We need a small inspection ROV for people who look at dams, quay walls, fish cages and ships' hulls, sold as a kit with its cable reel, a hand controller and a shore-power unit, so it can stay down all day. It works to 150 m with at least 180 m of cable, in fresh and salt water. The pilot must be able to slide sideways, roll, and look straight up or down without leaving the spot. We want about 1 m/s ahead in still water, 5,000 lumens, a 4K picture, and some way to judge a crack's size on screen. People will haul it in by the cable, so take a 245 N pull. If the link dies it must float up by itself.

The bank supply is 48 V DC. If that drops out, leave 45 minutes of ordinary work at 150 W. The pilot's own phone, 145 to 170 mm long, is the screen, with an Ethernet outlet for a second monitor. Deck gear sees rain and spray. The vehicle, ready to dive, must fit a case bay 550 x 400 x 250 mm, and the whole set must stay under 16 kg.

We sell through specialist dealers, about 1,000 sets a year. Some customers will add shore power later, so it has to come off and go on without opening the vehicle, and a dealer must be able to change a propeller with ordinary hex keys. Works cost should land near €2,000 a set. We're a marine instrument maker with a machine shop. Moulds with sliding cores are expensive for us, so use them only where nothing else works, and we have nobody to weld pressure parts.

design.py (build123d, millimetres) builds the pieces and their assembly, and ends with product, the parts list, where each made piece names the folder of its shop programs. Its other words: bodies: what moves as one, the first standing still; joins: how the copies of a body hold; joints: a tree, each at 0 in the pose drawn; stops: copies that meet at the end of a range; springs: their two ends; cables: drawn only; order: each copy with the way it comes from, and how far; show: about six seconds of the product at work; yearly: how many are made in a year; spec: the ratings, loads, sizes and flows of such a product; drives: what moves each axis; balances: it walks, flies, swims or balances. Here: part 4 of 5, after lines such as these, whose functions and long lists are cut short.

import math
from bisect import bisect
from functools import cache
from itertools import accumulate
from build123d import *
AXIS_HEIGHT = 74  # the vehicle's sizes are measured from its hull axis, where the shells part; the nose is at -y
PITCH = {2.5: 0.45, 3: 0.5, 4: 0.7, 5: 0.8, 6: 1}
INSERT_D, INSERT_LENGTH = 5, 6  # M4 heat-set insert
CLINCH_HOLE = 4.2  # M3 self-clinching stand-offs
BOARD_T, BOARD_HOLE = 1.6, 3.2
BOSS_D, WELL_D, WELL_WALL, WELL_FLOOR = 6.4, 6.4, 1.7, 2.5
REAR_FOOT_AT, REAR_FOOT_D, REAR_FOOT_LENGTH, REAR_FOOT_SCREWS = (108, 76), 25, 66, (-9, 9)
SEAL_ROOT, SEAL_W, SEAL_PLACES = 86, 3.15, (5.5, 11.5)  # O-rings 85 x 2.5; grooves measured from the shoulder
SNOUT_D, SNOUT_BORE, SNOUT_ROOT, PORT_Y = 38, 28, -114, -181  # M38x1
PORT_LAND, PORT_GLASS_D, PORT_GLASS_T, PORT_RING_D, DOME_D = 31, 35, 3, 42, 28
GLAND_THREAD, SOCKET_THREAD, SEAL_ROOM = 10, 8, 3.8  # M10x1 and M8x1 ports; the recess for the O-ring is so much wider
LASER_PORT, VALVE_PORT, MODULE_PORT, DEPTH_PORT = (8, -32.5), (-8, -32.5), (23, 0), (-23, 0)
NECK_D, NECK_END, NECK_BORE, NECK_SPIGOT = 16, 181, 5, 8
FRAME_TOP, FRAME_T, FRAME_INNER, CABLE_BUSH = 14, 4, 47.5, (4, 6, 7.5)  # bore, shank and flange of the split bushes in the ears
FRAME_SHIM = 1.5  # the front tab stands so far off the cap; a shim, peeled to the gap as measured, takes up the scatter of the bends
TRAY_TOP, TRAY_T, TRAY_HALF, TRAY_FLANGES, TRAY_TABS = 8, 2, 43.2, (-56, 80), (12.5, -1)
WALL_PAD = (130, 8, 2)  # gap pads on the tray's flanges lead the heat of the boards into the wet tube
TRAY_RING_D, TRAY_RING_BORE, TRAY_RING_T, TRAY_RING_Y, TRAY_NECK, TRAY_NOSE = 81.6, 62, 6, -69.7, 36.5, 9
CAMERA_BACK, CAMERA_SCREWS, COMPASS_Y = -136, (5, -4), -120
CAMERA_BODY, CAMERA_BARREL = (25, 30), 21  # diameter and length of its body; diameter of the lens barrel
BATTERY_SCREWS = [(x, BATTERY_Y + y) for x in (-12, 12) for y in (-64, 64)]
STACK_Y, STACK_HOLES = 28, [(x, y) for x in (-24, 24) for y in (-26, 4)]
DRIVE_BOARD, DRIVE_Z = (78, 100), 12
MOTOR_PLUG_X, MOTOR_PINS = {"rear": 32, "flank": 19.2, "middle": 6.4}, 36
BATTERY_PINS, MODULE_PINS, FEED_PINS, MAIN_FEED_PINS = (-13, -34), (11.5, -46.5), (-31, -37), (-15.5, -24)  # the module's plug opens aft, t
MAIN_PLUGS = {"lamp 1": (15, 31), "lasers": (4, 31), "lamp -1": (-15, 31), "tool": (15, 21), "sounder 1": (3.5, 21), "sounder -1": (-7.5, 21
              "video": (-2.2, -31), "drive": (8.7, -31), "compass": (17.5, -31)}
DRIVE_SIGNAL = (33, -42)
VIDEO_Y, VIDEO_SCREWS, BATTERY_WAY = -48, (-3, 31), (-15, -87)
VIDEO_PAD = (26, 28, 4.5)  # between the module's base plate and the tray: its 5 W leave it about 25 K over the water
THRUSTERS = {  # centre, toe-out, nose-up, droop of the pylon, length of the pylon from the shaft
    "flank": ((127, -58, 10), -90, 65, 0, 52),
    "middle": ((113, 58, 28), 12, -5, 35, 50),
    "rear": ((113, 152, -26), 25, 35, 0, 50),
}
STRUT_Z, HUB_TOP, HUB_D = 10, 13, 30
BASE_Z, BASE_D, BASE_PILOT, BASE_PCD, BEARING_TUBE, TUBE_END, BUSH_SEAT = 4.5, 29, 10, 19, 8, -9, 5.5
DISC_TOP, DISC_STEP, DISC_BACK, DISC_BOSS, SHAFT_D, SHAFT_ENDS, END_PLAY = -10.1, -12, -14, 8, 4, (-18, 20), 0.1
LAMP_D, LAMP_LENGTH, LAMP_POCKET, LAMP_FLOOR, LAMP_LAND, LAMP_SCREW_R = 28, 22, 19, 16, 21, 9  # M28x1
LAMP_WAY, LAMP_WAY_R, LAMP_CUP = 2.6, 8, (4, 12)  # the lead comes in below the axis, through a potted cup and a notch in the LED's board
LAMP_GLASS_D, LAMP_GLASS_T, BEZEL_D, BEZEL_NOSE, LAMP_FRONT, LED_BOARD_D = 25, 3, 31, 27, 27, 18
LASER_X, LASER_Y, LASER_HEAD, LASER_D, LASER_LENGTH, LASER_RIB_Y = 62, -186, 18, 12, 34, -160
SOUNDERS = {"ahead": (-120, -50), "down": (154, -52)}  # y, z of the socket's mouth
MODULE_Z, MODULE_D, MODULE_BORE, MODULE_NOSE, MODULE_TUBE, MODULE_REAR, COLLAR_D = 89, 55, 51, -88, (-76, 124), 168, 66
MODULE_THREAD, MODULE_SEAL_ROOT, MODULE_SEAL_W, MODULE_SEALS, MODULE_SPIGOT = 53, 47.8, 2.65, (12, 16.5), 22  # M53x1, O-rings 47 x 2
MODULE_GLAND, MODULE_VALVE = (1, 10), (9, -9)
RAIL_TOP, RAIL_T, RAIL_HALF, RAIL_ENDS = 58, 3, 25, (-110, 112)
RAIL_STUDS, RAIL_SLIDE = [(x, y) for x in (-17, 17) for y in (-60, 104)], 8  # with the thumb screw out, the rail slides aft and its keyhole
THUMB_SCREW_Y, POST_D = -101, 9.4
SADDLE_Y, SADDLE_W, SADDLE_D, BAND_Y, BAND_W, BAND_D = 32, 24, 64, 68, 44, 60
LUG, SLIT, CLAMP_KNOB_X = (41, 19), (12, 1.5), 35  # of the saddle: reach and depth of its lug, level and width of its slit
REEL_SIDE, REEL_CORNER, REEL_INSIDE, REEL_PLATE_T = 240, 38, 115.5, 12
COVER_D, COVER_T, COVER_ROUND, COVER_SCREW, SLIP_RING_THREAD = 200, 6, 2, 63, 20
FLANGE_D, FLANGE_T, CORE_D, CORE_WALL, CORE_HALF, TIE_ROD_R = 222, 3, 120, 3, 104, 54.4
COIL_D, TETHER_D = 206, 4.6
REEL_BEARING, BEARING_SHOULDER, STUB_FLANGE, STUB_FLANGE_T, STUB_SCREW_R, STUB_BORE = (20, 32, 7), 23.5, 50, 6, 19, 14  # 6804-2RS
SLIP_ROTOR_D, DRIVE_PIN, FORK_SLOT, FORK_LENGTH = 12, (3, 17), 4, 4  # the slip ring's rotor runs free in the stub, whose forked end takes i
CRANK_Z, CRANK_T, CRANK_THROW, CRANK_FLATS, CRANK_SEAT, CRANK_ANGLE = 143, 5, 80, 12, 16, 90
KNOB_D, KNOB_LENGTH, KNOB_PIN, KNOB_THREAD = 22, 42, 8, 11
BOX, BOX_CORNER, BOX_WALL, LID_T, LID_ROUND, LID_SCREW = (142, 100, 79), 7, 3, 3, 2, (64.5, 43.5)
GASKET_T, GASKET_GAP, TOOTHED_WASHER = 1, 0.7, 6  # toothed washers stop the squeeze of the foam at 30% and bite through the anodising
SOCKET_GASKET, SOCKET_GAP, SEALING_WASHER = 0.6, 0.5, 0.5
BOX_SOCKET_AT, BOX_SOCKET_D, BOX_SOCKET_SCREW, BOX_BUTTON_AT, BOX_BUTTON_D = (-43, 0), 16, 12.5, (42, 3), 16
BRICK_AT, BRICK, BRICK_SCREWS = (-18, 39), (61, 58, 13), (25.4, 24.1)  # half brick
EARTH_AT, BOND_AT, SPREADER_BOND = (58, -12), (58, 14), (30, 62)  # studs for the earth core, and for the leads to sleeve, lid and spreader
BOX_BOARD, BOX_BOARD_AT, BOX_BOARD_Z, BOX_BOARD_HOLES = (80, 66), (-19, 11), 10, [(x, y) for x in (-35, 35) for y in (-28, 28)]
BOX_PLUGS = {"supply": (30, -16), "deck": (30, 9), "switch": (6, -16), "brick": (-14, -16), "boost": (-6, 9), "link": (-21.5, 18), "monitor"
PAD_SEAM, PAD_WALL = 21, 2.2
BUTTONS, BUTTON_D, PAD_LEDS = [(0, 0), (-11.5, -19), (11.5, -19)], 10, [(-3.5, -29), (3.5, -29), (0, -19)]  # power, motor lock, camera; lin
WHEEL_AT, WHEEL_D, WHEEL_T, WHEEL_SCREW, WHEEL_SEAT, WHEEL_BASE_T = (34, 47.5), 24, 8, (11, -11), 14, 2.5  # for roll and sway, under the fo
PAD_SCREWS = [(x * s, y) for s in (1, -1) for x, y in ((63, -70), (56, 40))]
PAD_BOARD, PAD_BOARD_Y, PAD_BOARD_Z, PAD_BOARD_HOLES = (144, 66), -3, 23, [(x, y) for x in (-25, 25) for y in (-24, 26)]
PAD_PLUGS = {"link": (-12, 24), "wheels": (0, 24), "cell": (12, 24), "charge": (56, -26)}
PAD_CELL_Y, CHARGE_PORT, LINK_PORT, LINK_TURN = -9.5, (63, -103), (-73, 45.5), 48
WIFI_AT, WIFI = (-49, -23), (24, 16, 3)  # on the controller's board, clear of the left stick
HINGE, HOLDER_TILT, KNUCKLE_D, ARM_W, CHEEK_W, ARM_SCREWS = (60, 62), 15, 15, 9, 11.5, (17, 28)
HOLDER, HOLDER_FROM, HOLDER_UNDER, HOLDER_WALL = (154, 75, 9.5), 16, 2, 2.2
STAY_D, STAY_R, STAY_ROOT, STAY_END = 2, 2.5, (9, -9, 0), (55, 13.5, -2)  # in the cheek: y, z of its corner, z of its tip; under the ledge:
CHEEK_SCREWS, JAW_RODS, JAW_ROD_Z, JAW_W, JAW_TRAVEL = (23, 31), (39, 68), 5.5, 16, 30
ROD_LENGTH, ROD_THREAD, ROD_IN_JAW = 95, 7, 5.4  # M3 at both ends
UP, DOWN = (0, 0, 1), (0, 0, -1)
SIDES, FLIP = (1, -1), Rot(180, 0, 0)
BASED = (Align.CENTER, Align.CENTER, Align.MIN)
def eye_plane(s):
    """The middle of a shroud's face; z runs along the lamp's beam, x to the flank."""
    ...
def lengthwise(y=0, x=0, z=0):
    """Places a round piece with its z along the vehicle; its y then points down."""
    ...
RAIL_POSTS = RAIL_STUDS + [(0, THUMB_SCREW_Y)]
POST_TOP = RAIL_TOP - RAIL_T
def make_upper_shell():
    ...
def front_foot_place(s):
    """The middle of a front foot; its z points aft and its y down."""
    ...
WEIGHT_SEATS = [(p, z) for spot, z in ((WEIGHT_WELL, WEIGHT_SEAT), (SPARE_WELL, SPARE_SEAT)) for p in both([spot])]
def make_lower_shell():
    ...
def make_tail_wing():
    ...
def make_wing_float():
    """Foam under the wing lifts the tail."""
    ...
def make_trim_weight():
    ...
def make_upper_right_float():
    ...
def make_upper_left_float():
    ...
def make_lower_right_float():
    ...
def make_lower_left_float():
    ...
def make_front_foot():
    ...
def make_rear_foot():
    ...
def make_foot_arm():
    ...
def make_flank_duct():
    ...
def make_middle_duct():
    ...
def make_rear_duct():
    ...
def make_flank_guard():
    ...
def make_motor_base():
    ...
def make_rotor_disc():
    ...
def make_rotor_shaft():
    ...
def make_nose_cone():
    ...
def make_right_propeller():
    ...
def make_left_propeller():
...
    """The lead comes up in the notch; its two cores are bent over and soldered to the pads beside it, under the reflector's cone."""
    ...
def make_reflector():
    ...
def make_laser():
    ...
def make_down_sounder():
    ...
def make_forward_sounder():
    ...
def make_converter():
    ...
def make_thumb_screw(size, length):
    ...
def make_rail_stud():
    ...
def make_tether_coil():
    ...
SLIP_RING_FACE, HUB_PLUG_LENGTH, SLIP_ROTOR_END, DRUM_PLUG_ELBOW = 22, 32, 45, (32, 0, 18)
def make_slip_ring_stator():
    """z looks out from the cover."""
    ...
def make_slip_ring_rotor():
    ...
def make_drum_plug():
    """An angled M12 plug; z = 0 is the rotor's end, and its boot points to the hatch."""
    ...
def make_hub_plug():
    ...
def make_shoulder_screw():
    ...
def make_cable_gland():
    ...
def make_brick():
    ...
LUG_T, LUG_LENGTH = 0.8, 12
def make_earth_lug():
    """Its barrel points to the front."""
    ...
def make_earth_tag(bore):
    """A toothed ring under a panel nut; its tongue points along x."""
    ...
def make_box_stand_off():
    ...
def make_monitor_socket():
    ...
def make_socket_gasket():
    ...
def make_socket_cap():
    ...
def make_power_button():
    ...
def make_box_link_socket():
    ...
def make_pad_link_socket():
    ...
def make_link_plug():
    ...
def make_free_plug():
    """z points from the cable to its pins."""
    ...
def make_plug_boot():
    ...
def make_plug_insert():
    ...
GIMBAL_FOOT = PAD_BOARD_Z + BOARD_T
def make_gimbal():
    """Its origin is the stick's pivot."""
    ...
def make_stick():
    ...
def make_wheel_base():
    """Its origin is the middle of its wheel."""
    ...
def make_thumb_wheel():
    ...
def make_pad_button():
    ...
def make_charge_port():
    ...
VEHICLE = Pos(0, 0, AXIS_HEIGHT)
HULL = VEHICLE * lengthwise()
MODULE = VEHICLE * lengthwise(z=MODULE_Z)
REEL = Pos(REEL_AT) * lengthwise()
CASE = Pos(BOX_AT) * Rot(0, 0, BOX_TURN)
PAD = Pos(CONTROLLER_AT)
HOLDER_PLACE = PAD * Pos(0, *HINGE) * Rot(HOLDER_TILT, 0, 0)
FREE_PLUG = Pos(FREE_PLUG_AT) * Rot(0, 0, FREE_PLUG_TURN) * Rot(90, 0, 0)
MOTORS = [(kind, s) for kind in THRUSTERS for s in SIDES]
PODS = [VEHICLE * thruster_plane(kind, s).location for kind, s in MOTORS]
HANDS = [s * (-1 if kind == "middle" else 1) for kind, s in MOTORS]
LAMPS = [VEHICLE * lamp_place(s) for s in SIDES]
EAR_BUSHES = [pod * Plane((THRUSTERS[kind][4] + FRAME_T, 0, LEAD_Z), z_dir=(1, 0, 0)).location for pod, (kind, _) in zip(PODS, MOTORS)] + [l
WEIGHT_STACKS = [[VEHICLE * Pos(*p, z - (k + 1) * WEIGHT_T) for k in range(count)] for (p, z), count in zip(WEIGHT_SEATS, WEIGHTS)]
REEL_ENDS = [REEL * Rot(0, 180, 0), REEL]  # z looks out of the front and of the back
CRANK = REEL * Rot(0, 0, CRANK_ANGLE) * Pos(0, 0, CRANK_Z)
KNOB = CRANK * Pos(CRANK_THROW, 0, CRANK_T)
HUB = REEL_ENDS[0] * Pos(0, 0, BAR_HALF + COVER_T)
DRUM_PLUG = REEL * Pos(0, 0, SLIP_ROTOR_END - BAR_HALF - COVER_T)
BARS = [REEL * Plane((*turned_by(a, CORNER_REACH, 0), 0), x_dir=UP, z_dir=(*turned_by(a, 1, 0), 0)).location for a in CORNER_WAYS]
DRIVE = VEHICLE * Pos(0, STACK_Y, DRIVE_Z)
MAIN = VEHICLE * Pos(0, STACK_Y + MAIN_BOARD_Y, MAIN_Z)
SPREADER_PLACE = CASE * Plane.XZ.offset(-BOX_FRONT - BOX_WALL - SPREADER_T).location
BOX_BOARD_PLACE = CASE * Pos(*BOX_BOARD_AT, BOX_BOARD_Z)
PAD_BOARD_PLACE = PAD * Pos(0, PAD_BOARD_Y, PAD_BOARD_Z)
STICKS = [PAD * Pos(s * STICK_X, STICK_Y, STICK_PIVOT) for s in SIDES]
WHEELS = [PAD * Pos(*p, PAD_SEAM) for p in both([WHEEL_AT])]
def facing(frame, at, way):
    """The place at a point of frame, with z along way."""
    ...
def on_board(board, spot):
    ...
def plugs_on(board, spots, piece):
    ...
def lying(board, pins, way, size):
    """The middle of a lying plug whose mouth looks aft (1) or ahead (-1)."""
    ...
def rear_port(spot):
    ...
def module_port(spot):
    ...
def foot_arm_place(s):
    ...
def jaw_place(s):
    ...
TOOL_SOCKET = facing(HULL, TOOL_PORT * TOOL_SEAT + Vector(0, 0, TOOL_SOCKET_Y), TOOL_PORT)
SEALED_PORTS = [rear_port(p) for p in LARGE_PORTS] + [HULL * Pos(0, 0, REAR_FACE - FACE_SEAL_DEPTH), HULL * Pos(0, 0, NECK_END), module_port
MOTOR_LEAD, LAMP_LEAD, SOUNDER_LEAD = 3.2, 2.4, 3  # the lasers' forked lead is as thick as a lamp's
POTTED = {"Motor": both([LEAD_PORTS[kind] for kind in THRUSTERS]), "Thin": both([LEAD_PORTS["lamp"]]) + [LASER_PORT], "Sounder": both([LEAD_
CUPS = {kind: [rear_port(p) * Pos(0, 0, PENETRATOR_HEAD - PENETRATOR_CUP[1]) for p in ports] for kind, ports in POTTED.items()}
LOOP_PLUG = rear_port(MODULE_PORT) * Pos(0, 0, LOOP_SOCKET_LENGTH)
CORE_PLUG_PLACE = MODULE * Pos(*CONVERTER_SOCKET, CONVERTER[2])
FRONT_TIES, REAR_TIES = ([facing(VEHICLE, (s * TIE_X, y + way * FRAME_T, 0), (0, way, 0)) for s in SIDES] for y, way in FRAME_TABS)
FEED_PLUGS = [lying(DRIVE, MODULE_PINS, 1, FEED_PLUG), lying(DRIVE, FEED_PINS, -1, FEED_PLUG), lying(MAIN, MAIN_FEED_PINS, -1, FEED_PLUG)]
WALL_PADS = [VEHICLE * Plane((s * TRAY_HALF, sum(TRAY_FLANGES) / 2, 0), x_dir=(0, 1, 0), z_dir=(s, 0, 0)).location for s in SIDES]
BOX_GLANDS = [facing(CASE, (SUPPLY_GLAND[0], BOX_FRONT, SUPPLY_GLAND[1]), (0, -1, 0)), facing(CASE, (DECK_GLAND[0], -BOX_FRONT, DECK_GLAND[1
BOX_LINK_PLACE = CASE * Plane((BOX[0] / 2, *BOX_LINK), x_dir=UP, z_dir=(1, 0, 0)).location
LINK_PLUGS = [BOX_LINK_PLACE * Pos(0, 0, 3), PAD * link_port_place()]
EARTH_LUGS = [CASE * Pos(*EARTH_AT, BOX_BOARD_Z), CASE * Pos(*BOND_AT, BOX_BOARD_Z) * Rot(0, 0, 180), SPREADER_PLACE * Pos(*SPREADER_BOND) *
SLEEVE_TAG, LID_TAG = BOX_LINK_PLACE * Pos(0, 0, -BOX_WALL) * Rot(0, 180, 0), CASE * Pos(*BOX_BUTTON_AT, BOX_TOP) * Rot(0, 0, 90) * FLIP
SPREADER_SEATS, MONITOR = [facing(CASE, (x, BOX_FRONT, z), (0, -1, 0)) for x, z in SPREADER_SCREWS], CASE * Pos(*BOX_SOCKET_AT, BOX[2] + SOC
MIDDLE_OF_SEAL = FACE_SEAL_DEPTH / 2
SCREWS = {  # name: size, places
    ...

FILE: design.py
    "Cover screw": ("TAPPING 2.9x16", [HUB * Pos(*p) for p in COVER_SCREWS]),
    "Crank screw": ("ISO7380 M5x12", [CRANK * Pos(0, 0, CRANK_T + 1.5)]),
    "Lid screw": ("ISO10642 M3x10", [CASE * Pos(*p, BOX[2]) for p in LID_SCREWS]),
    "Floor screw": ("ISO10642 M3x10", [CASE * Pos(*p) * FLIP for p in LID_SCREWS]),
    "Spreader screw": ("ISO7380 M3x8", [seat * Pos(0, 0, SEALING_WASHER) for seat in SPREADER_SEATS]),
    "Brick screw": ("ISO4762 M3x18", [SPREADER_PLACE * Pos(*p, -BRICK[2]) * FLIP for p in BRICK_HOLES]),
    "Box board screw": ("ISO7380 M3x6", [on_board(BOX_BOARD_PLACE, p) for p in BOX_BOARD_HOLES]),
    "Earth screw": ("ISO7380 M3x6", [lug * Pos(0, 0, LUG_T) for lug in EARTH_LUGS]),
    "Socket screw": ("ISO7380 M2.5x5", [CASE * Pos(*p, BOX[2] + SOCKET_GAP + 1.5) for p in BOX_SOCKET_SCREWS]),
    "Controller screw": ("TAPPING 2.9x13", [PAD * Pos(*p, PAD_SEAM - WELL_FLOOR) * FLIP for p in PAD_SCREWS]),
    "Controller board screw": ("TAPPING 2.9x9.5", [on_board(PAD_BOARD_PLACE, p) for p in PAD_BOARD_HOLES]),
    "Wheel screw": ("TAPPING 2.9x9.5", [PAD * Pos(*p, WHEEL_SEAT + WHEEL_BASE_T) for p in WHEEL_POSTS]),
    "Arm screw": ("ISO7380 M3x6", [PAD * Pos(0, y, PAD_HEIGHT - PAD_WALL) * FLIP for y in ARM_SCREWS]),
    "Hinge screw": ("ISO7380 M4x40", [facing(HOLDER_PLACE, (-CHEEK_X - CHEEK_W / 2, 0, 0), (-1, 0, 0))]),
    "Cheek screw": ("TAPPING 2.9x13", [HOLDER_PLACE * Pos(*p, HOLDER_UNDER - CHEEK_T) * FLIP for p in CHEEK_POSTS]),
    "Jaw screw": ("ISO4762 M3x8", [facing(HOLDER_PLACE, (HOLDER_WALL + 0.06 - HOLDER_END, y, JAW_ROD_Z), (1, 0, 0)) for y in JAW_RODS]),
}


def screws(name):
    size, places = SCREWS[name]
    return [place * make_screw(size) for place in places]


def at_all(places, piece):
    return [place * piece for place in places]


def in_pods(piece, place=Pos()):
    return [pod * place * piece for pod in PODS]


if __name__ == "__main__":
    assembly = Compound(children=[
        VEHICLE * make_lower_shell(),  # Lower shell-1
        VEHICLE * make_upper_shell(),  # Upper shell-1
        VEHICLE * make_tail_wing(),  # Tail wing-1
        VEHICLE * make_upper_right_float(),  # Upper right float-1
        VEHICLE * make_upper_left_float(),  # Upper left float-1
        VEHICLE * make_lower_right_float(),  # Lower right float-1
        VEHICLE * make_lower_left_float(),  # Lower left float-1
        VEHICLE * make_wing_float(),  # Wing float-1
        *at_all([VEHICLE * Pos(*p, z) * FLIP for p, z in WEIGHT_SEATS], stepped((INSERT_D, -INSERT_LENGTH, 0), bore=4)),  # Weight insert
        *at_all(WEIGHT_STACKS[0] + WEIGHT_STACKS[1], make_trim_weight()),  # Trim weight
        *at_all([VEHICLE * front_foot_place(s) for s in SIDES], make_front_foot()),  # Front foot
        *at_all([VEHICLE * lengthwise(REAR_FOOT_AT[1], s * REAR_FOOT_AT[0], REAR_FOOT_D / 2 - AXIS_HEIGHT) for s in SIDES], make_rear_foot()),  # Rear foot
        *at_all([foot_arm_place(s) for s in SIDES], make_foot_arm()),  # Foot arm
        VEHICLE * make_right_frame(),  # Right frame-1
        VEHICLE * make_left_frame(),  # Left frame-1
        *at_all(FRONT_TIES, stepped((9, -FRAME_T - FRAME_SHIM, -FRAME_T), bore=4.3)),  # Frame shim
        *at_all(EAR_BUSHES, make_cable_bush()),  # Ear bush
        HULL * make_hull_tube(),  # Hull tube-1
        HULL * make_front_cap(),  # Front cap-1
        HULL * make_rear_cap(),  # Rear cap-1
        *at_all([HULL * Pos(0, 0, z + SEAL_W / 2) for z in FRONT_SEALS + REAR_SEALS], make_o_ring(85, 2.5)),  # Hull seal
        HULL * make_port_ring(),  # Port ring-1
        HULL * Pos(0, 0, PORT_Y) * FLIP * make_port_dome(),  # Port dome-1
        HULL * Pos(0, 0, PORT_Y + MIDDLE_OF_SEAL) * make_o_ring(PORT_LAND, 1.5),  # Port seal-1
        HULL * make_tether_neck(),  # Tether neck-1
        HULL * Pos(0, 0, NECK_END) * make_tether_socket(),  # Tether socket-1
        HULL * Pos(0, 0, NECK_END) * make_tether_plug(),  # Tether plug-1
        *at_all([rear_port(p) for p in PENETRATORS], make_penetrator()),  # Lead penetrator
        *at_all(CUPS["Motor"], make_potting(PENETRATOR_CUP, MOTOR_LEAD)),  # Motor lead potting
        *at_all(CUPS["Thin"], make_potting(PENETRATOR_CUP, LAMP_LEAD)),  # Thin lead potting
        *at_all(CUPS["Sounder"], make_potting(PENETRATOR_CUP, SOUNDER_LEAD)),  # Sounder lead potting
        rear_port(MODULE_PORT) * make_loop_socket(),  # Loop socket-1
        LOOP_PLUG * make_loop_plug(),  # Loop plug-1
        rear_port(DEPTH_PORT) * make_depth_sensor(),  # Depth sensor-1
        rear_port(VALVE_PORT) * make_hull_valve(),  # Hull valve-1
        *at_all([p * Pos(0, 0, MIDDLE_OF_SEAL) for p in SEALED_PORTS], make_o_ring(GLAND_THREAD, 1.5)),  # Gland seal
        TOOL_SOCKET * make_tool_socket(),  # Tool socket-1
        *at_all([p * Pos(0, 0, MIDDLE_OF_SEAL) for p in [*map(rear_port, SMALL_PORTS), TOOL_SOCKET]], make_o_ring(SOCKET_THREAD, 1.5)),  # Socket seal
        VEHICLE * make_tray(),  # Tray-1
        HULL * Pos(0, 0, TRAY_RING_Y - TRAY_RING_T) * make_tray_ring(),  # Tray ring-1
        *at_all(WALL_PADS, Box(*WALL_PAD, align=BASED)),  # Wall pad
        VEHICLE * Pos(0, COMPASS_Y, TRAY_UNDER) * FLIP * Box(*COMPASS, align=BASED),  # Compass-1
        *at_all([VEHICLE * Pos(*p, TRAY_UNDER) for p in STACK_POSTS + VIDEO_POSTS], stepped((CLINCH_HOLE, 0, 6), bore=3)),  # Tray stand-off
        VEHICLE * make_battery(),  # Battery-1
        VEHICLE * Pos(0, STACK_Y, TRAY_TOP) * make_thermal_pad(),  # Thermal pad-1
        DRIVE * make_drive_board(),  # Drive board-1
        *at_all([lying(DRIVE, (s * MOTOR_PLUG_X[kind], MOTOR_PINS), 1, MOTOR_PLUG) for kind, s in MOTORS], make_plug(MOTOR_PLUG)),  # Motor plug
        lying(DRIVE, BATTERY_PINS, -1, POWER_PLUG) * make_plug(POWER_PLUG),  # Power plug-1
        on_board(DRIVE, DRIVE_SIGNAL) * make_plug(SIGNAL_PLUG),  # Drive signal plug-1
        *at_all(FEED_PLUGS, make_plug(FEED_PLUG)),  # Feed plug
        *at_all([on_board(DRIVE, p) for p in STACK_HOLES], make_board_spacer()),  # Board spacer
        MAIN * make_main_board(),  # Main board-1
        *plugs_on(MAIN, MAIN_PLUGS, "Laser plug"),  # Laser plug
        *plugs_on(MAIN, MAIN_PLUGS, "Main plug"),  # Main plug
        *plugs_on(MAIN, MAIN_PLUGS, "Sounder plug"),  # Sounder plug
        *plugs_on(MAIN, MAIN_PLUGS, "Serial plug"),  # Serial plug
        *plugs_on(MAIN, MAIN_PLUGS, "Lamp plug"),  # Lamp plug
        *plugs_on(MAIN, MAIN_PLUGS, "Sensor plug"),  # Sensor plug
        VEHICLE * Pos(sum(VIDEO_SCREWS) / 2, VIDEO_Y, TRAY_TOP) * Box(*VIDEO_PAD, align=BASED),  # Video pad-1
        VEHICLE * Pos(0, VIDEO_Y, DRIVE_Z) * make_video_module(),  # Video module-1
        HULL * Pos(0, 0, CAMERA_BACK) * FLIP * make_camera(),  # Camera-1
        HULL * Pos(0, 0, PORT_Y) * FLIP * make_camera_lens(),  # Camera lens-1
        HULL * Pos(0, 0, CAMERA_BACK - CAMERA_BODY[1]) * FLIP * make_camera_ring(),  # Camera ring-1
        *at_all(PODS[0:2], make_flank_duct()),  # Flank duct
        *at_all(PODS[0:2], make_flank_guard()),  # Flank guard
        *at_all(PODS[2:4], make_middle_duct()),  # Middle duct
        *at_all(PODS[4:6], make_rear_duct()),  # Rear duct
        *in_pods(make_motor_base()),  # Motor base
        *at_all([pod * p for pod in PODS for p in (Pos(0, 0, HUB_TOP), Pos(0, 0, TUBE_END) * FLIP)], make_bush()),  # Bush
        *in_pods(make_stator()),  # Stator
        *in_pods(make_magnet_ring()),  # Magnet ring
        *in_pods(make_rotor_disc()),  # Rotor disc
        *in_pods(make_rotor_shaft()),  # Rotor shaft
        *in_pods(make_shaft_collar(), Pos(0, 0, HUB_TOP + 1 + END_PLAY)),  # Shaft collar
        *at_all([pod for pod, hand in zip(PODS, HANDS) if hand > 0], make_right_propeller()),  # Right propeller
        *at_all([pod for pod, hand in zip(PODS, HANDS) if hand < 0], make_left_propeller()),  # Left propeller
        *in_pods(make_nose_cone()),  # Nose cone
        *at_all(LAMPS, make_lamp_housing()),  # Lamp housing
        *at_all([p * Pos(0, -LAMP_WAY_R) for p in LAMPS], make_potting(LAMP_CUP, LAMP_LEAD)),  # Lamp potting
        *at_all([p * Pos(0, 0, LAMP_FLOOR) for p in LAMPS], make_lamp_led()),  # Lamp LED
        *at_all([p * Pos(0, 0, LAMP_FLOOR + BOARD_T) for p in LAMPS], make_reflector()),  # Reflector
        *at_all([p * Pos(0, 0, LAMP_LENGTH - MIDDLE_OF_SEAL) for p in LAMPS], make_o_ring(LAMP_LAND, 1.5)),  # Lamp seal
        *at_all(LAMPS, stepped((LAMP_GLASS_D, LAMP_LENGTH, LAMP_GLASS_FRONT))),  # Lamp glass
        *at_all(LAMPS, make_lamp_bezel()),  # Lamp bezel
        *at_all([VEHICLE * eye_plane(s).location for s in SIDES], make_lamp_shroud()),  # Lamp shroud
        *at_all([VEHICLE * lengthwise(LASER_Y, s * LASER_X) for s in SIDES], make_laser()),  # Laser
        VEHICLE * Pos(0, *SOUNDERS["ahead"]) * make_forward_sounder(),  # Forward sounder-1
        VEHICLE * Pos(0, *SOUNDERS["down"]) * make_down_sounder(),  # Down sounder-1
        *at_all([VEHICLE * Pos(*p, POST_TOP) for p in RAIL_POSTS], stepped((INSERT_D, -INSERT_LENGTH, 0), bore=4)),  # Rail insert
        VEHICLE * Pos(0, 0, POST_TOP) * make_module_rail(),  # Module rail-1

        *at_all([VEHICLE * Pos(*p, POST_TOP) for p in RAIL_STUDS], make_rail_stud()),  # Rail stud
        VEHICLE * Pos(0, THUMB_SCREW_Y, RAIL_TOP) * make_thumb_screw(4, 8),  # Thumb screw-1
        VEHICLE * Pos(CLAMP_KNOB_X, SADDLE_Y, MODULE_Z - LUG[1]) * FLIP * make_thumb_screw(5, 16),  # Clamp knob-1
        MODULE * Pos(0, 0, SADDLE_Y - SADDLE_W / 2) * make_module_saddle(),  # Module saddle-1
        MODULE * Pos(0, 0, BAND_Y - BAND_W / 2) * make_module_band(),  # Module band-1
        MODULE * make_module_tube(),  # Module tube-1
        MODULE * make_module_nose_cap(),  # Module nose cap-1
        MODULE * make_module_tail_cap(),  # Module tail cap-1
        *at_all([MODULE * Pos(0, 0, z + MODULE_SEAL_W / 2) for z in NOSE_CAP_SEALS + TAIL_CAP_SEALS], make_o_ring(47, 2)),  # Module seal
        MODULE * make_converter(),  # Converter-1
        CORE_PLUG_PLACE * make_core_plug(),  # Core plug-1
        module_port(MODULE_GLAND) * make_module_gland(),  # Module gland-1
        module_port(MODULE_GLAND) * Pos(0, 0, MODULE_CUP_FLOOR) * make_potting(PENETRATOR_CUP, TETHER_D),  # Loop potting-1
        module_port(MODULE_VALVE) * make_relief_valve(),  # Relief valve-1
        REEL_ENDS[0] * Pos(0, 0, REEL_INSIDE) * make_reel_front_plate(),  # Reel front plate-1
        REEL_ENDS[1] * Pos(0, 0, REEL_INSIDE) * make_reel_back_plate(),  # Reel back plate-1
        *at_all(BARS, make_cross_bar()),  # Cross bar
        HUB * Pos(0, 0, -COVER_T) * make_reel_cover(),  # Reel cover-1
        *at_all([end * Pos(0, 0, REEL_INSIDE) for end in REEL_ENDS], stepped((REEL_BEARING[1], 0, REEL_BEARING[2]), bore=24)),  # Reel bearing outer
        *at_all([end * Pos(0, 0, REEL_INSIDE) for end in REEL_ENDS], stepped((23.8, 0, REEL_BEARING[2]), bore=REEL_BEARING[0])),  # Reel bearing inner
        *at_all([end * Pos(0, 0, CORE_HALF) for end in REEL_ENDS], make_drum_flange()),  # Drum flange
        REEL * make_drum_core(),  # Drum core-1
        *at_all([end * Pos(*p, CORE_HALF + FLANGE_T) for end in REEL_ENDS for p in TIE_RODS], make_lock_nut(5, 8, 4.7, 6.2)),  # Tie nut
        REEL_ENDS[0] * make_hollow_stub(),  # Hollow stub-1
        REEL * Rot(0, 0, CRANK_ANGLE) * make_crank_stub(),  # Crank stub-1
        REEL * Pos(0, 0, CORE_HALF + FLANGE_T) * make_drag_ring(),  # Drag ring-1
        CRANK * make_crank(),  # Crank-1
        CRANK * stepped((20, CRANK_T, CRANK_T + 1.5), bore=5.3),  # Crank washer-1
        KNOB * make_shoulder_screw(),  # Knob pin-1
        KNOB * Pos(0, 0, -CRANK_T) * FLIP * make_nut(6, 10, 3),  # Knob nut-1
        KNOB * Pos(0, 0, 0.15) * make_crank_knob(),  # Crank knob-1
        REEL * make_tether_coil(),  # Tether coil-1
        HUB * make_slip_ring_stator(),  # Slip ring stator-1
        HUB * make_slip_ring_rotor(),  # Slip ring rotor-1
        DRUM_PLUG * make_drum_plug(),  # Drum plug-1
        HUB * Pos(0, 0, SLIP_RING_FACE) * make_hub_plug(),  # Hub plug-1
        CASE * make_box_sleeve(),  # Box sleeve-1
        CASE * make_box_floor(),  # Box floor-1
        CASE * Pos(0, 0, BOX_TOP) * make_box_lid(),  # Box lid-1
        SPREADER_PLACE * make_heat_spreader(),  # Heat spreader-1
        SPREADER_PLACE * Pos(*BRICK_AT) * FLIP * make_brick(),  # Step-up brick-1
        *at_all([CASE * Pos(0, 0, z) for z in (LID_T, BOX_TOP - GASKET_T)], make_box_gasket()),  # Box gasket
        *at_all([CASE * Pos(*p, z) for z in (LID_T, SLEEVE_ENDS[1]) for p in LID_SCREWS], stepped((TOOTHED_WASHER, 0, GASKET_GAP), bore=3.2)),  # Toothed washer
        *at_all(SPREADER_SEATS, stepped((7, 0, SEALING_WASHER), bore=3.2)),  # Sealing washer
        *at_all([CASE * Pos(*p) for p in BOX_POSTS + [EARTH_AT, BOND_AT]], make_box_stand_off()),  # Box stand-off
        *at_all(EARTH_LUGS, make_earth_lug()),  # Earth lug
        SLEEVE_TAG * make_earth_tag(12),  # Sleeve earth tag-1
        LID_TAG * make_earth_tag(BOX_BUTTON_D),  # Lid earth tag-1
        BOX_BOARD_PLACE * make_box_board(),  # Box board-1
        *plugs_on(BOX_BOARD_PLACE, BOX_PLUGS, "Brick plug"),  # Brick plug
        *plugs_on(BOX_BOARD_PLACE, BOX_PLUGS, "Switch plug"),  # Switch plug
        *plugs_on(BOX_BOARD_PLACE, BOX_PLUGS, "Box power plug"),  # Box power plug
        *plugs_on(BOX_BOARD_PLACE, BOX_PLUGS, "Inlet plug"),  # Inlet plug
        *plugs_on(BOX_BOARD_PLACE, BOX_PLUGS, "Box signal plug"),  # Box signal plug
        *plugs_on(BOX_BOARD_PLACE, BOX_PLUGS, "Monitor plug"),  # Monitor plug
        *at_all(BOX_GLANDS, make_cable_gland()),  # Box gland
        *at_all([p * Pos(0, 0, -BOX_WALL) * FLIP for p in BOX_GLANDS], make_nut(12, 15, 4)),  # Gland nut
        SLEEVE_TAG * Pos(0, 0, LUG_T) * make_nut(12, 15, 3),  # Link socket nut-1
        LID_TAG * Pos(0, 0, LUG_T) * make_nut(BOX_BUTTON_D, 19, 3),  # Button nut-1
        CASE * Pos(*BOX_SOCKET_AT, BOX[2]) * make_socket_gasket(),  # Socket gasket-1
        MONITOR * make_monitor_socket(),  # Monitor socket-1
        MONITOR * Pos(0, 0, 1.5) * make_socket_cap(),  # Socket cap-1
        CASE * Pos(*BOX_BUTTON_AT, BOX[2]) * make_power_button(),  # Power button-1
        BOX_LINK_PLACE * make_box_link_socket(),  # Box link socket-1
        *at_all(LINK_PLUGS, make_link_plug()),  # Link plug
        FREE_PLUG * make_free_plug(),  # Supply plug sleeve-1
        FREE_PLUG * make_plug_boot(),  # Supply plug boot-1
        FREE_PLUG * make_plug_insert(),  # Supply plug insert-1
        PAD * make_controller_bottom(),  # Controller bottom-1
        PAD * make_controller_top(),  # Controller top-1
        PAD_BOARD_PLACE * make_controller_board(),  # Controller board-1
        *plugs_on(PAD_BOARD_PLACE, PAD_PLUGS, "Cell plug"),  # Cell plug
        *plugs_on(PAD_BOARD_PLACE, PAD_PLUGS, "Controller plug"),  # Controller plug
        *plugs_on(PAD_BOARD_PLACE, PAD_PLUGS, "Wheel plug"),  # Wheel plug
        *plugs_on(PAD_BOARD_PLACE, PAD_PLUGS, "Charge plug"),  # Charge plug
        on_board(PAD_BOARD_PLACE, WIFI_AT) * Box(*WIFI, align=BASED),  # Wi-Fi module-1
        *at_all(STICKS, make_gimbal()),  # Gimbal
        *at_all(STICKS, make_stick()),  # Stick
        *at_all(WHEELS, make_wheel_base()),  # Wheel base
        *at_all(WHEELS, make_thumb_wheel()),  # Thumb wheel
        *at_all([PAD * Pos(*p, GIMBAL_FOOT) for p in BUTTONS], make_pad_button()),  # Button
        *at_all([PAD * Pos(*p, PAD_HEIGHT) for p in PAD_LEDS], stepped((3, -15, 0), (4, 0, 0.6))),  # Light pipe
        facing(PAD, (0, PAD_CELL_Y, CELL_Z), (1, 0, 0)) * stepped((CELL_D - 0.1, -CELL_LENGTH / 2, CELL_LENGTH / 2)),  # Controller cell-1
        PAD * Pos(0, PAD_CELL_Y, PAD_BOARD_Z) * FLIP * Box(*CELL_PAD, align=BASED),  # Cell pad-1
        PAD * link_port_place() * make_pad_link_socket(),  # Controller link socket-1
        PAD * charge_port_place() * make_charge_port(),  # Charging port-1
        PAD * Plane.YZ.offset(-ARM_W / 2).location * make_holder_arm(),  # Holder arm-1
        *at_all([HOLDER_PLACE * Plane.YZ.offset(s * CHEEK_X - CHEEK_W / 2).location for s in SIDES], make_hinge_cheek()),  # Hinge cheek
        *at_all([facing(HOLDER_PLACE, (s * ARM_W / 2, 0, 0), (s, 0, 0)) for s in SIDES], stepped((9, 0, WASHER_T), bore=4.3)),  # Friction washer
        facing(HOLDER_PLACE, (CHEEK_X + CHEEK_W / 2, 0, 0), (1, 0, 0)) * make_lock_nut(4, 7, 3.2, 5),  # Hinge nut-1
        HOLDER_PLACE * make_holder_plate(),  # Holder plate-1
        *at_all([HOLDER_PLACE * Plane((s * CHEEK_X, STAY_ROOT[0], 0), x_dir=(s * (STAY_END[0] - CHEEK_X), STAY_END[1] - STAY_ROOT[0], 0), z_dir=UP).location for s in SIDES], make_holder_stay()),  # Holder stay
        *at_all([jaw_place(s) for s in SIDES], make_holder_jaw()),  # Holder jaw
        *at_all([jaw_place(s) for s in SIDES], make_jaw_pad()),  # Jaw pad
        *at_all([facing(HOLDER_PLACE, (STOP_RIB - JAW_TRAVEL, y, JAW_ROD_Z), (1, 0, 0)) for y in JAW_RODS], make_jaw_spring()),  # Jaw spring
        *at_all([facing(HOLDER_PLACE, (STOP_RIB - JAW_TRAVEL, y, JAW_ROD_Z), (-1, 0, 0)) for y in JAW_RODS], stepped((7, 0, 0.5), bore=3.2)),  # Jaw washer
        *at_all([facing(HOLDER_PLACE, (STOP_RIB - JAW_TRAVEL - 0.5, y, JAW_ROD_Z), (-1, 0, 0)) for y in JAW_RODS], make_lock_nut(3, 5.5, 2.4, 4)),  # Jaw nut
        *at_all([facing(HOLDER_PLACE, (HOLDER_END + ROD_IN_JAW, y, JAW_ROD_Z), (-1, 0, 0)) for y in JAW_RODS], make_jaw_rod()),  # Jaw rod
        *screws("Motor screw"),  # Motor screw
        *screws("Cone screw"),  # Cone screw
        *screws("Propeller screw"),  # Propeller screw
        *screws("Guard screw"),  # Guard screw
        *screws("Collar screw"),  # Collar screw
        *screws("Pylon screw"),  # Pylon screw
        *screws("Lamp screw"),  # Lamp screw
        *screws("Tie screw"),  # Tie screw
        *screws("Front tie screw"),  # Front tie screw
        *screws("Neck screw"),  # Neck screw
        *screws("Tray screw"),  # Tray screw
        *screws("Battery screw"),  # Battery screw
        *screws("Main board screw"),  # Main board screw
        *screws("Video screw"),  # Video screw
        *screws("Camera screw"),  # Camera screw
        *screws("Shell screw"),  # Shell screw
        *screws("Nose screw"),  # Nose screw
        *screws("Front foot screw"),  # Front foot screw
        *screws("Foot stud"),  # Foot stud
        *screws("Rear foot screw"),  # Rear foot screw
        *screws("Foot arm screw"),  # Foot arm screw
        *screws("Wing screw"),  # Wing screw
        *screws("Weight screw"),  # Weight screw
        *screws("Long weight screw"),  # Long weight screw
        *screws("Clamp screw"),  # Clamp screw
        *screws("Stub screw"),  # Stub screw
        *screws("Tie rod"),  # Tie rod
        *screws("Bar screw"),  # Bar screw
        *screws("Side screw"),  # Side screw
        *screws("Lip screw"),  # Lip screw
        *screws("Cover screw"),  # Cover screw
        *screws("Crank screw"),  # Crank screw
        *screws("Lid screw"),  # Lid screw
        *screws("Floor screw"),  # Floor screw
        *screws("Spreader screw"),  # Spreader screw
        *screws("Brick screw"),  # Brick screw
        *screws("Box board screw"),  # Box board screw
        *screws("Earth screw"),  # Earth screw
        *screws("Socket screw"),  # Socket screw
        *screws("Controller screw"),  # Controller screw
        *screws("Controller board screw"),  # Controller board screw
        *screws("Wheel screw"),  # Wheel screw
        *screws("Arm screw"),  # Arm screw
        *screws("Hinge screw"),  # Hinge screw
        *screws("Cheek screw"),  # Cheek screw
        *screws("Jaw screw"),  # Jaw screw
    ])


# ================================================================ The product
def one(name, number=1):
    return f"{name}-{number}"


def many(name, first, last=None):
    """The copies first to last, or 1 to first."""
    return [one(name, k) for k in (range(first, last + 1) if last else range(1, first + 1))]


def every(name):
    return many(name, len(SCREWS[name][1]))


def point(place, *at):
    return [round(v, 3) for v in (place * Pos(*at)).position]


def way(place, *along):
    return [round(b - a, 5) for a, b in zip(place.position, (place * Pos(*along)).position)]


def thread(male, d, pitch, start, end):
    return {"male": male, "d": d, "pitch": pitch, "from": list(start), "to": list(end)}


def axial(male, d, pitch, z0, z1, at=(0, 0)):
    return thread(male, d, pitch, (*at, z0), (*at, z1))


def taps(holes):
    return [thread(False, h["tap"], h.get("pitch") or PITCH[h["tap"]], h["at"], Vector(h["at"]) + Vector(h["along"]).normalized() * h["tap_depth"]) for h in holes if "tap" in h]


def made(name, material, finish, **more):
    return name, {"folder": name.lower().replace(" ", "_"), "material": material, "finish": finish, **more}


def bought(name, sold_as, finish=None, material=None, grams=None, *threads):
    given = {"finish": finish, "material": material, "grams": grams, "threads": list(threads)}
    return name, {"bought": sold_as, **{k: v for k, v in given.items() if v}}


def bought_plug(name, series, rows, poles, _):
    rating, finish = (f" 8 A, {'dual' if rows > 1 else 'single'} row", BLACK) if series == "Micro-Fit" else ("", WHITE)
    return bought(name, f"{series} socket and plug, {poles} poles{rating}", finish, "PA6", round(SERIES[series][-1] * poles / 4, 2))


ALLOY, SHEET_ALLOY, PROFILE_ALLOY, STAINLESS, ACETAL, NYLON = "aluminium 6061-T6", "aluminium 5052-H32", "aluminium 6063-T6", "stainless steel 316", "acetal (POM)", "PA6-GF30"
SHELL_BLACK, BLACK, ANODISED, WHITE, YELLOW = "#2a2b2e plastic", "#1b1b1d plastic", "#2c2d30 anodised", "#eeeeee plastic", "#cfee1c plastic"
GLAND_STUD, MODULE_STUD, SOCKET_STUD = (axial(True, d, 1, 0, -length) for d, length in ((GLAND_THREAD, PORT_SHANK), (GLAND_THREAD, MODULE_SHANK), (SOCKET_THREAD, PORT_SHANK)))
SLIP_RING = "sealed slip ring IP68, 4 ways 400 V 2 A, with M16 socket, and M12 socket and drive pin on its rotor"
BLACK_SCREWS = ("Lip screw", "Cover screw", "Wing screw", "Rear foot screw", "Spreader screw", "Cone screw", "Propeller screw")

PIECES = dict([
    made("Lower shell", "PC-ABS", SHELL_BLACK), made("Upper shell", "PC-ABS", SHELL_BLACK), made("Tail wing", "PC-ABS", SHELL_BLACK),
    *[made(f"{level} {hand} float", "foam", "#1e1e20 plastic") for level in ("Upper", "Lower") for hand in ("right", "left")], made("Wing float", "foam", "#1e1e20 plastic"),
    made("Trim weight", STAINLESS, "stainless steel"), made("Front foot", "HDPE", BLACK), made("Rear foot", "HDPE", BLACK), made("Foot arm", SHEET_ALLOY, ANODISED),
    made("Right frame", SHEET_ALLOY, ANODISED, threads=taps(frame_drilling(1))), made("Left frame", SHEET_ALLOY, ANODISED, threads=taps(frame_drilling(-1))),
    made("Tray", SHEET_ALLOY, "aluminium"), made("Tray ring", ACETAL, BLACK),
    made("Hull tube", ALLOY, ANODISED),
    made("Front cap", ALLOY, ANODISED, threads=[axial(True, SNOUT_D, 1, *PORT_THREAD)]),
    made("Rear cap", ALLOY, ANODISED, threads=taps(REAR_CAP_HOLES)),
    made("Port ring", ALLOY, "aluminium", threads=[axial(False, SNOUT_D, 1, PORT_THREAD[0], PORT_THREAD[1] - 1)]),
    made("Tether neck", ALLOY, ANODISED, threads=[axial(False, GLAND_THREAD, 1, NECK_END - NECK_SEAT - 1, NECK_END)]),
    made("Drive board", "FR4", "green plastic"), made("Main board", "FR4", "green plastic"),
    *[made(f"{kind.title()} duct", NYLON, SHELL_BLACK) for kind in THRUSTERS], made("Flank guard", NYLON, SHELL_BLACK),
    made("Motor base", ALLOY, ANODISED), made("Rotor disc", ALLOY, ANODISED), made("Rotor shaft", STAINLESS, "stainless steel"),
    made("Right propeller", NYLON, BLACK), made("Left propeller", NYLON, BLACK), made("Nose cone", "PC-ABS", BLACK),
    made("Lamp housing", ALLOY, ANODISED, threads=[axial(True, LAMP_D, 1, *LAMP_THREAD)]),
    made("Lamp bezel", ALLOY, "aluminium", threads=[axial(False, LAMP_D, 1, LAMP_THREAD[0] + 1, LAMP_THREAD[1])]),
    made("Lamp shroud", "PC", "#0e0e10 plastic"),
    made("Module rail", SHEET_ALLOY, ANODISED), made("Module saddle", ALLOY, ANODISED), made("Module band", ALLOY, "aluminium"),
    made("Module tube", ALLOY, ANODISED, threads=[axial(False, MODULE_THREAD, 1, z, z + s * MODULE_THREAD_LENGTH) for z, s in zip(MODULE_TUBE, SIDES)]),
    made("Module nose cap", ACETAL, SHELL_BLACK, threads=[axial(True, MODULE_THREAD, 1, TUBE_A + THREAD_RELIEF, TUBE_A + MODULE_THREAD_LENGTH - 1)]),
    made("Module tail cap", ACETAL, SHELL_BLACK, threads=[axial(True, MODULE_THREAD, 1, TUBE_B - THREAD_RELIEF, TUBE_B - MODULE_THREAD_LENGTH + 1)] + taps(MODULE_CAP_HOLES)),
    made("Reel front plate", "HDPE", BLACK), made("Reel back plate", "HDPE", BLACK), made("Cross bar", "HDPE", BLACK), made("Reel cover", ACETAL, BLACK, threads=taps(COVER_HOLES)),
    made("Drum flange", "ABS", BLACK), made("Drum core", "PVC", "grey plastic"), made("Hollow stub", ALLOY, "aluminium"), made("Crank stub", ALLOY, "aluminium"),
    made("Drag ring", "felt", "#303030 felt"), made("Crank", ALLOY, ANODISED), made("Crank knob", ACETAL, BLACK),
    made("Box sleeve", PROFILE_ALLOY, "#77787d anodised", threads=taps(SLEEVE_HOLES)), made("Box floor", SHEET_ALLOY, "#77787d anodised"), made("Box lid", SHEET_ALLOY, "#9d9ea2 anodised", threads=taps(LID_HOLES)),
    made("Box gasket", "foam", "#303030 rubber"), made("Heat spreader", ALLOY, "aluminium"), made("Box board", "FR4", "green plastic"),
    made("Controller bottom", "ABS", WHITE), made("Controller top", "ABS", WHITE), made("Controller board", "FR4", "green plastic"),
    made("Holder arm", ALLOY, "aluminium"), made("Hinge cheek", ALLOY, "aluminium"), made("Holder plate", "ABS", SHELL_BLACK), made("Holder jaw", PROFILE_ALLOY, "aluminium"),
    made("Jaw pad", "rubber EPDM", "#1b1b1d rubber"), made("Holder stay", "stainless steel 304", "stainless steel"), made("Jaw spring", "stainless steel 304", "stainless steel"),
    made("Jaw rod", "stainless steel 304", "stainless steel", threads=[axial(True, 3, 0.5, z, z + ROD_THREAD) for z in (0, ROD_LENGTH - ROD_THREAD)]),
    made("Camera ring", "rubber EPDM", "#1b1b1d rubber"),
    bought("Tray stand-off", "STANDOFF M3x6"), *[bought(name, "INSERT M4x6", "stainless steel", STAINLESS) for name in ("Rail insert", "Weight insert")],
    bought("Box stand-off", "blind self-clinching stand-off M3x10, watertight", "stainless steel", "stainless steel 304", 0.8, axial(False, 3, 0.5, BOX_BOARD_Z, BOX_BOARD_Z - 6.5)),
    bought("Ear bush", "split nylon cable bush 4x6x4", BLACK, "PA6", 0.1),
    bought("Frame shim", "laminated peel shim 4.3x9x2.5 in layers of 0.05, peeled to fit, A4", "stainless steel", STAINLESS, 0.6),
    bought("Hull seal", "ORING 85x2.5"), bought("Port seal", "ORING 31x1.5"), bought("Gland seal", "ORING 10x1.5"), bought("Socket seal", "ORING 8x1.5"),
    bought("Lamp seal", "ORING 21x1.5"), bought("Module seal", "ORING 47x2"),
    bought("Port dome", "flanged glass dome port 35 mm", "clear", "glass", 9),
    bought("Tether socket", "contact insert for potting, 4 poles 400 V 2 A", BLACK, "PA6", 1),
    bought("Tether plug", "tether plug, 4 poles 400 V 2 A, with M10x1 coupling nut and aramid grip for 100 kgf", "#2a2560 paint", ALLOY, 12, axial(True, GLAND_THREAD, 1, 0, -NECK_SEAT)),
    bought("Lead penetrator", "potted cable penetrator M8x1 for leads to 3.5 mm, 30 bar", ANODISED, ALLOY, 4.3, SOCKET_STUD),
    *[bought(f"{kind} lead potting", f"marine epoxy potting compound for a {d} mm lead", BLACK, "epoxy", 0.4) for kind, d in (("Motor", MOTOR_LEAD), ("Thin", LAMP_LEAD), ("Sounder", SOUNDER_LEAD))],
    bought("Loop socket", "dry-mate bulkhead socket M16x1 with M10x1 stud, flying leads and blanking cap, 4 poles 15 A 400 V, 30 bar", ANODISED, ALLOY, 19, GLAND_STUD,
           axial(True, LOOP_THREAD, 1, LOOP_SOCKET_LENGTH, LOOP_SOCKET_LENGTH - COUPLING - 2)),
    bought("Loop plug", "keyed dry-mate cable plug with M16x1 coupling nut, 4 poles 15 A 400 V, 30 bar", "#2a2560 paint", ALLOY, 12, axial(False, LOOP_THREAD, 1, -COUPLING, 0)),
    bought("Core plug", "Mega-Fit plug with latch, 4 poles 23 A 600 V", BLACK, "PA6", 4),
    bought("Depth sensor", "depth and temperature sensor 30 bar 3.3 V, M10x1", "stainless steel", STAINLESS, 12, GLAND_STUD),
    bought("Hull valve", "pressure relief valve M8x1, opens at 0.7 bar, with vacuum test port", ANODISED, ALLOY, 3, SOCKET_STUD),
    bought("Tool socket", "wet-mate socket M8x1 with cap, 12 V and serial line", "#55565a paint", ALLOY, 14, axial(True, SOCKET_THREAD, 1, 0, -TOOL_SHANK)),
    bought("Battery", "lithium-ion pack 3S3P 21700, 10.8 V 14.4 Ah, with protection board, wake input, fuse and thermistor", "#2458a8 plastic", "ABS", 700,
           *[axial(False, 3, 0.5, TRAY_UNDER, TRAY_UNDER - 6, p) for p in BATTERY_SCREWS]),
    bought("Thermal pad", "thermal gap pad 74 x 20 x 4.5", "#8fa3c0 rubber", "silicone", 16), bought("Wall pad", "thermal gap pad 130 x 8 x 2, 3 W/mK, with a slip film on one side", "#8fa3c0 rubber", "silicone", 5.2),
    bought("Video pad", "thermal gap pad 26 x 28 x 4.5, 3 W/mK", "#8fa3c0 rubber", "silicone", 8),
    bought("Compass", "three-axis magnetometer module 3.3 V, I2C, with lead", "#202020 plastic", "FR4", 1),
    bought("Motor plug", "MR30PW lying socket and plug, 3 poles 15 A", "#e8b820 plastic", "PA6", 2), bought("Power plug", "XT60PW lying socket and plug, 2 poles 60 A", "#e8b820 plastic", "PA6", 7),
    bought("Drive signal plug", "JST GH socket and plug, 4 poles", WHITE, "PA6", 0.3), *[bought_plug(name, *kind) for name, kind in SOCKETS.items()],
    bought("Feed plug", "XT30PW lying socket and plug, 2 poles 15 A", "#e8b820 plastic", "PA6", 2),
    bought("Board spacer", "hexagon spacer M3x12 male-female", "brass", "brass C360", 2.3, axial(True, 3, 0.5, 0, -6), axial(False, 3, 0.5, SPACER, SPACER - 7)),
    bought("Video module", "4K encoder and tether modem module with line coupler, on an aluminium base plate, 12 V 5 W", "aluminium", "FR4", 32),
    bought("Camera", "4K camera module 1/2.3 inch, 5 V 2 W", BLACK, ALLOY, 40, *[axial(False, 2.5, 0.45, 0, 6, (s * CAMERA_SCREWS[0], CAMERA_SCREWS[1])) for s in SIDES]),
    bought("Camera lens", "4K camera module 1/2.3 inch, 5 V 2 W", "#6d55a8 plastic", "glass", 6),
    bought("Bush", "flanged polymer bush 4x5.5x6", "#d8d2b0 plastic", ACETAL, 0.2),
    bought("Stator", "frameless brushless motor 2012, epoxy coated, 12 V 55 W, 420 rpm/V", "copper", "electrical steel M270-35A", 22),
    bought("Magnet ring", "frameless brushless motor 2012, epoxy coated, 12 V 55 W, 420 rpm/V", "nickel", "mild steel S235", 20),
    bought("Shaft collar", "shaft collar DIN 705 4x10x5, A4", "stainless steel", STAINLESS, 2.5, thread(False, 3, 0.5, (5, 0, 2.5), (2, 0, 2.5))),
    bought("Lamp LED", "COB LED on an aluminium core, 9 V 18 W, 3000 lm", "#f2ee9a paint", ALLOY, 1.4),
    bought("Lamp potting", "marine epoxy potting compound, 120 C", BLACK, "epoxy", 0.2),
    bought("Reflector", "LED reflector 19 mm", "chrome", ALLOY, 0.3), bought("Lamp glass", "toughened glass disc 25x3", "clear", "glass", 3.7),

    bought("Laser", "sealed red laser module 5 V 5 mW, one of a pair on a forked lead", "#111113 paint", ALLOY, 14),
    bought("Forward sounder", "echo sounder, right-angle head, 5 V 0.5 W", BLACK, "PVC", 24), bought("Down sounder", "echo sounder, flat head, 5 V 0.5 W", BLACK, "PVC", 14),
    bought("Thumb screw", "knurled thumb screw M4x8, A4", "#48494d paint", STAINLESS, 9, axial(True, 4, 0.7, 0, -8)),
    bought("Clamp knob", "knurled plastic knob with stud M5x16, A4", BLACK, STAINLESS, 4.5, axial(True, 5, 0.8, 0, -16)),
    bought("Rail stud", "shoulder screw 5.5x3 M4 with low head, A4", "stainless steel", STAINLESS, 2, axial(True, 4, 0.7, 0, -5)),
    bought("Converter", "step-down converter 300 V to 12.6 V 12 A with charge control, in a round heat sink", "#202020 plastic", ALLOY, 170),
    bought("Module gland", "potted cable penetrator M10x1 with bend guard", ANODISED, ALLOY, 9, MODULE_STUD),
    bought("Loop potting", f"marine epoxy potting compound for a {TETHER_D} mm lead", BLACK, "epoxy", 0.3),
    bought("Relief valve", "pressure relief valve M10x1 with knob", ANODISED, ALLOY, 29, MODULE_STUD),
    *[bought(f"Reel bearing {ring}", "sealed stainless ball bearing 6804-2RS, 20x32x7", "stainless steel", "stainless steel 420", grams) for ring, grams in (("outer", 11), ("inner", 7))],
    bought("Tie nut", "ISO7040 M5", "stainless steel", STAINLESS), bought("Knob nut", "ISO4035 M6", "stainless steel", STAINLESS),
    bought("Crank washer", "large washer 5.3x20x1.5, A4", "stainless steel", STAINLESS, 3.5),
    bought("Knob pin", "shoulder screw ISO 7379 8x30 M6, A4", "stainless steel", STAINLESS, 19, axial(True, 6, 1, 0, -KNOB_THREAD)),
    bought("Tether coil", "tether cable 4.6 mm, 200 m, that floats in fresh water by 0.05 to 0.4 g a metre", YELLOW, "TPU", 3280),
    bought("Slip ring stator", SLIP_RING, BLACK, ALLOY, 45, axial(True, SLIP_RING_THREAD, 1.5, 0, -COVER_T), axial(True, 16, 1, SLIP_RING_FACE + 8, SLIP_RING_FACE)),
    bought("Slip ring rotor", SLIP_RING, BLACK, "PA6", 8, axial(True, SLIP_ROTOR_D, 1, -SLIP_ROTOR_END, COUPLING + 2 - SLIP_ROTOR_END)),
    bought("Drum plug", "angled M12 cable plug, S-coded, 4 poles 630 V, IP68", BLACK, "PA6", 14, axial(False, SLIP_ROTOR_D, 1, -COUPLING, 0)),
    bought("Hub plug", "M16 cable plug, 4 poles 400 V, IP68", "#2a2a2c paint", ALLOY, 20, axial(False, 16, 1, 0, 8.5)),
    bought("Step-up brick", "isolated fixed-ratio half-brick converter 48 V to 300 V 200 W, 96% efficient, with leakage trip", "#202020 plastic", ALLOY, 110),
    bought("Box gland", "GLAND M12", BLACK), bought("Gland nut", "gland lock nut M12x1.5", "nickel", "brass C360", 3, axial(False, 12, 1.5, 0, 4)),
    bought("Link socket nut", "panel nut M12x1", "nickel", "brass C360", 2, axial(False, 12, 1, 0, 3)), bought("Button nut", "panel nut M16x1", "nickel", "brass C360", 3, axial(False, BOX_BUTTON_D, 1, 0, 3)),
    bought("Earth lug", "toothed ring terminal M3", "tin", "copper", 0.5),
    bought("Sleeve earth tag", "toothed earth tag M12", "tin", "brass C260", 0.8), bought("Lid earth tag", "toothed earth tag M16", "tin", "brass C260", 1),
    bought("Toothed washer", "toothed lock washer DIN 6798 A 3.2, A4", "stainless steel", STAINLESS, 0.1), bought("Sealing washer", "NYLON M3", BLACK),
    bought("Socket gasket", "flat gasket for a flanged M16 socket, 0.6 thick", "#1b1b1d rubber", "rubber EPDM", 0.4),
    bought("Monitor socket", "flanged M16 Ethernet socket for a network monitor, 4 poles, IP67", "chrome", "zinc", 22), bought("Socket cap", "flanged M16 Ethernet socket for a network monitor, 4 poles, IP67", BLACK, "PA6", 3),
    bought("Power button", "latching push switch 16 mm, 48 V 10 A, IP67 with panel seal", "#f4f4f4 paint", STAINLESS, 20, axial(True, BOX_BUTTON_D, 1, 0, -12)),
    bought("Box link socket", "panel socket M12x1, 4 poles, IP67 with panel seal", BLACK, "PA6", 4, axial(True, 12, 1, 0, -8)), bought("Controller link socket", "socket 11 mm with a groove for a split housing, 4 poles", BLACK, "PA6", 2),
    bought("Link plug", "moulded cable plug, 4 poles", BLACK, "PVC", 7),
    bought("Supply plug sleeve", "locking supply plug, 3 poles 48 V 10 A", "chrome", "zinc", 28), bought("Supply plug boot", "locking supply plug, 3 poles 48 V 10 A", BLACK, "PA6", 5),
    bought("Supply plug insert", "locking supply plug, 3 poles 48 V 10 A", BLACK, "PA6", 9),
    bought("Gimbal", "two-axis Hall joystick, spring centred, 3.3 V", "#111113 plastic", "PA6", 22), bought("Stick", "two-axis Hall joystick, spring centred, 3.3 V", "#111113 plastic", "PA6", 5),
    *[bought(name, "thumb wheel with Hall sensor, spring centred, 3.3 V", "#111113 plastic", "PA6", 3) for name in ("Wheel base", "Thumb wheel")],
    bought("Button", "tact switch 12 x 12 with cap", "#d6d6d6 plastic", "PA6", 2), bought("Light pipe", "light pipe 3x15", "#b0b0b0 plastic", "PC", 0.2),
    bought("Controller cell", "lithium-ion cell 18650, 3.6 V 2.6 Ah, with protection board, thermistor and lead, sealed against water but for its vent", "#2458a8 plastic", "PVC", 49),
    bought("Cell pad", "self-adhesive foam strip 40 x 6 x 2.2", "#303030 rubber", "foam", 0.1),
    bought("Wi-Fi module", "Wi-Fi access-point module 5 GHz with aerial, 3.3 V 1 W", "nickel", "FR4", 3),
    bought("Charging port", "USB-C socket with a groove for a split housing, 5 V, with four-core lead", BLACK, "PA6", 1.5),
    bought("Friction washer", "NYLON M4"), bought("Hinge nut", "ISO10511 M4", "stainless steel", STAINLESS), bought("Jaw washer", "ISO7089 M3", "stainless steel", STAINLESS),
    bought("Jaw nut", "ISO10511 M3", "stainless steel", STAINLESS),
    *[bought(name, size, "blackened steel" if name in BLACK_SCREWS else "stainless steel", STAINLESS) for name, (size, _) in SCREWS.items()],
])

# ---------------------------------------------------------------- Bodies and joints
SIDE_NAMES = {1: "right", -1: "left"}
ROTORS = [f"{SIDE_NAMES[s]} {kind} thruster" for kind, s in MOTORS]
DUCTS = [one(f"{kind.title()} duct", 1 if s > 0 else 2) for kind, s in MOTORS]
PROPELLERS = [one("Right propeller" if hand > 0 else "Left propeller", HANDS[:k + 1].count(hand)) for k, hand in enumerate(HANDS)]


def pair(name, k):
    return many(name, 2 * k - 1, 2 * k)


BODIES = {
    "hull": ["Lower shell-1"],
    **{name: [PROPELLERS[k - 1], *pair("Propeller screw", k), *(one(n, k) for n in ("Magnet ring", "Rotor disc", "Rotor shaft", "Shaft collar", "Collar screw"))] for k, name in enumerate(ROTORS, 1)},
    "drum": ["Drum core-1", "Hollow stub-1", "Crank stub-1", "Crank-1", "Crank washer-1", "Crank screw-1", "Knob pin-1", "Knob nut-1", "Tether coil-1", "Slip ring rotor-1", "Drum plug-1", "Drag ring-1",
             *many("Drum flange", 2), *many("Reel bearing inner", 2), *many("Tie nut", 8), *every("Tie rod"), *every("Stub screw")],
    "knob": ["Crank knob-1"],
    "right stick": ["Stick-1"], "left stick": ["Stick-2"], "right dial": ["Thumb wheel-1"], "left dial": ["Thumb wheel-2"],
    "holder": ["Holder plate-1", "Holder jaw-2", "Jaw pad-2", "Hinge screw-1", "Hinge nut-1", *many("Hinge cheek", 2), *many("Holder stay", 2), *many("Friction washer", 2), *every("Cheek screw"), *every("Jaw screw")],
    "jaw": ["Holder jaw-1", "Jaw pad-1", *many("Jaw rod", 2), *many("Jaw nut", 2), *many("Jaw washer", 2), *many("Jaw spring", 2)],
}


def joint(name, kind, on, place, axis=UP, **more):
    return {"name": name, "type": kind, "on": on, "moves": name, "at": point(place, 0, 0, 0), "axis": way(place, *axis), **more}


JOINTS = [
    *[joint(name, "hinge", "hull", pod) for name, pod in zip(ROTORS, PODS)],
    joint("drum", "hinge", "hull", REEL, holds_by=["Drag ring-1", "Reel back plate-1"]),
    joint("knob", "hinge", "drum", KNOB),
    *[joint(f"{SIDE_NAMES[s]} stick", "ball", "hull", STICKS[k], range=[-18, 18], holds_by=[one("Gimbal", k + 1), one("Stick", k + 1)]) for k, s in enumerate(SIDES)],
    *[joint(f"{SIDE_NAMES[s]} dial", "hinge", "hull", WHEELS[k], range=[-30, 30], holds_by=[one("Wheel base", k + 1), one("Thumb wheel", k + 1)]) for k, s in enumerate(SIDES)],
    joint("holder", "hinge", "hull", HOLDER_PLACE, (1, 0, 0), range=[-25, 65], holds_by=["Friction washer-1", "Holder arm-1"]),
    joint("jaw", "slide", "holder", HOLDER_PLACE * Pos(HOLDER_END, JAW_RODS[0], JAW_ROD_Z), (1, 0, 0), range=[0, JAW_TRAVEL]),
]

POTTINGS = {one(f"{kind} lead potting", k): one("Lead penetrator", PENETRATORS.index(port) + 1) for kind, ports in POTTED.items() for k, port in enumerate(ports, 1)}
DRIVE_PLUGS = many("Motor plug", 6) + many("Feed plug", 2) + ["Power plug-1", "Drive signal plug-1"]
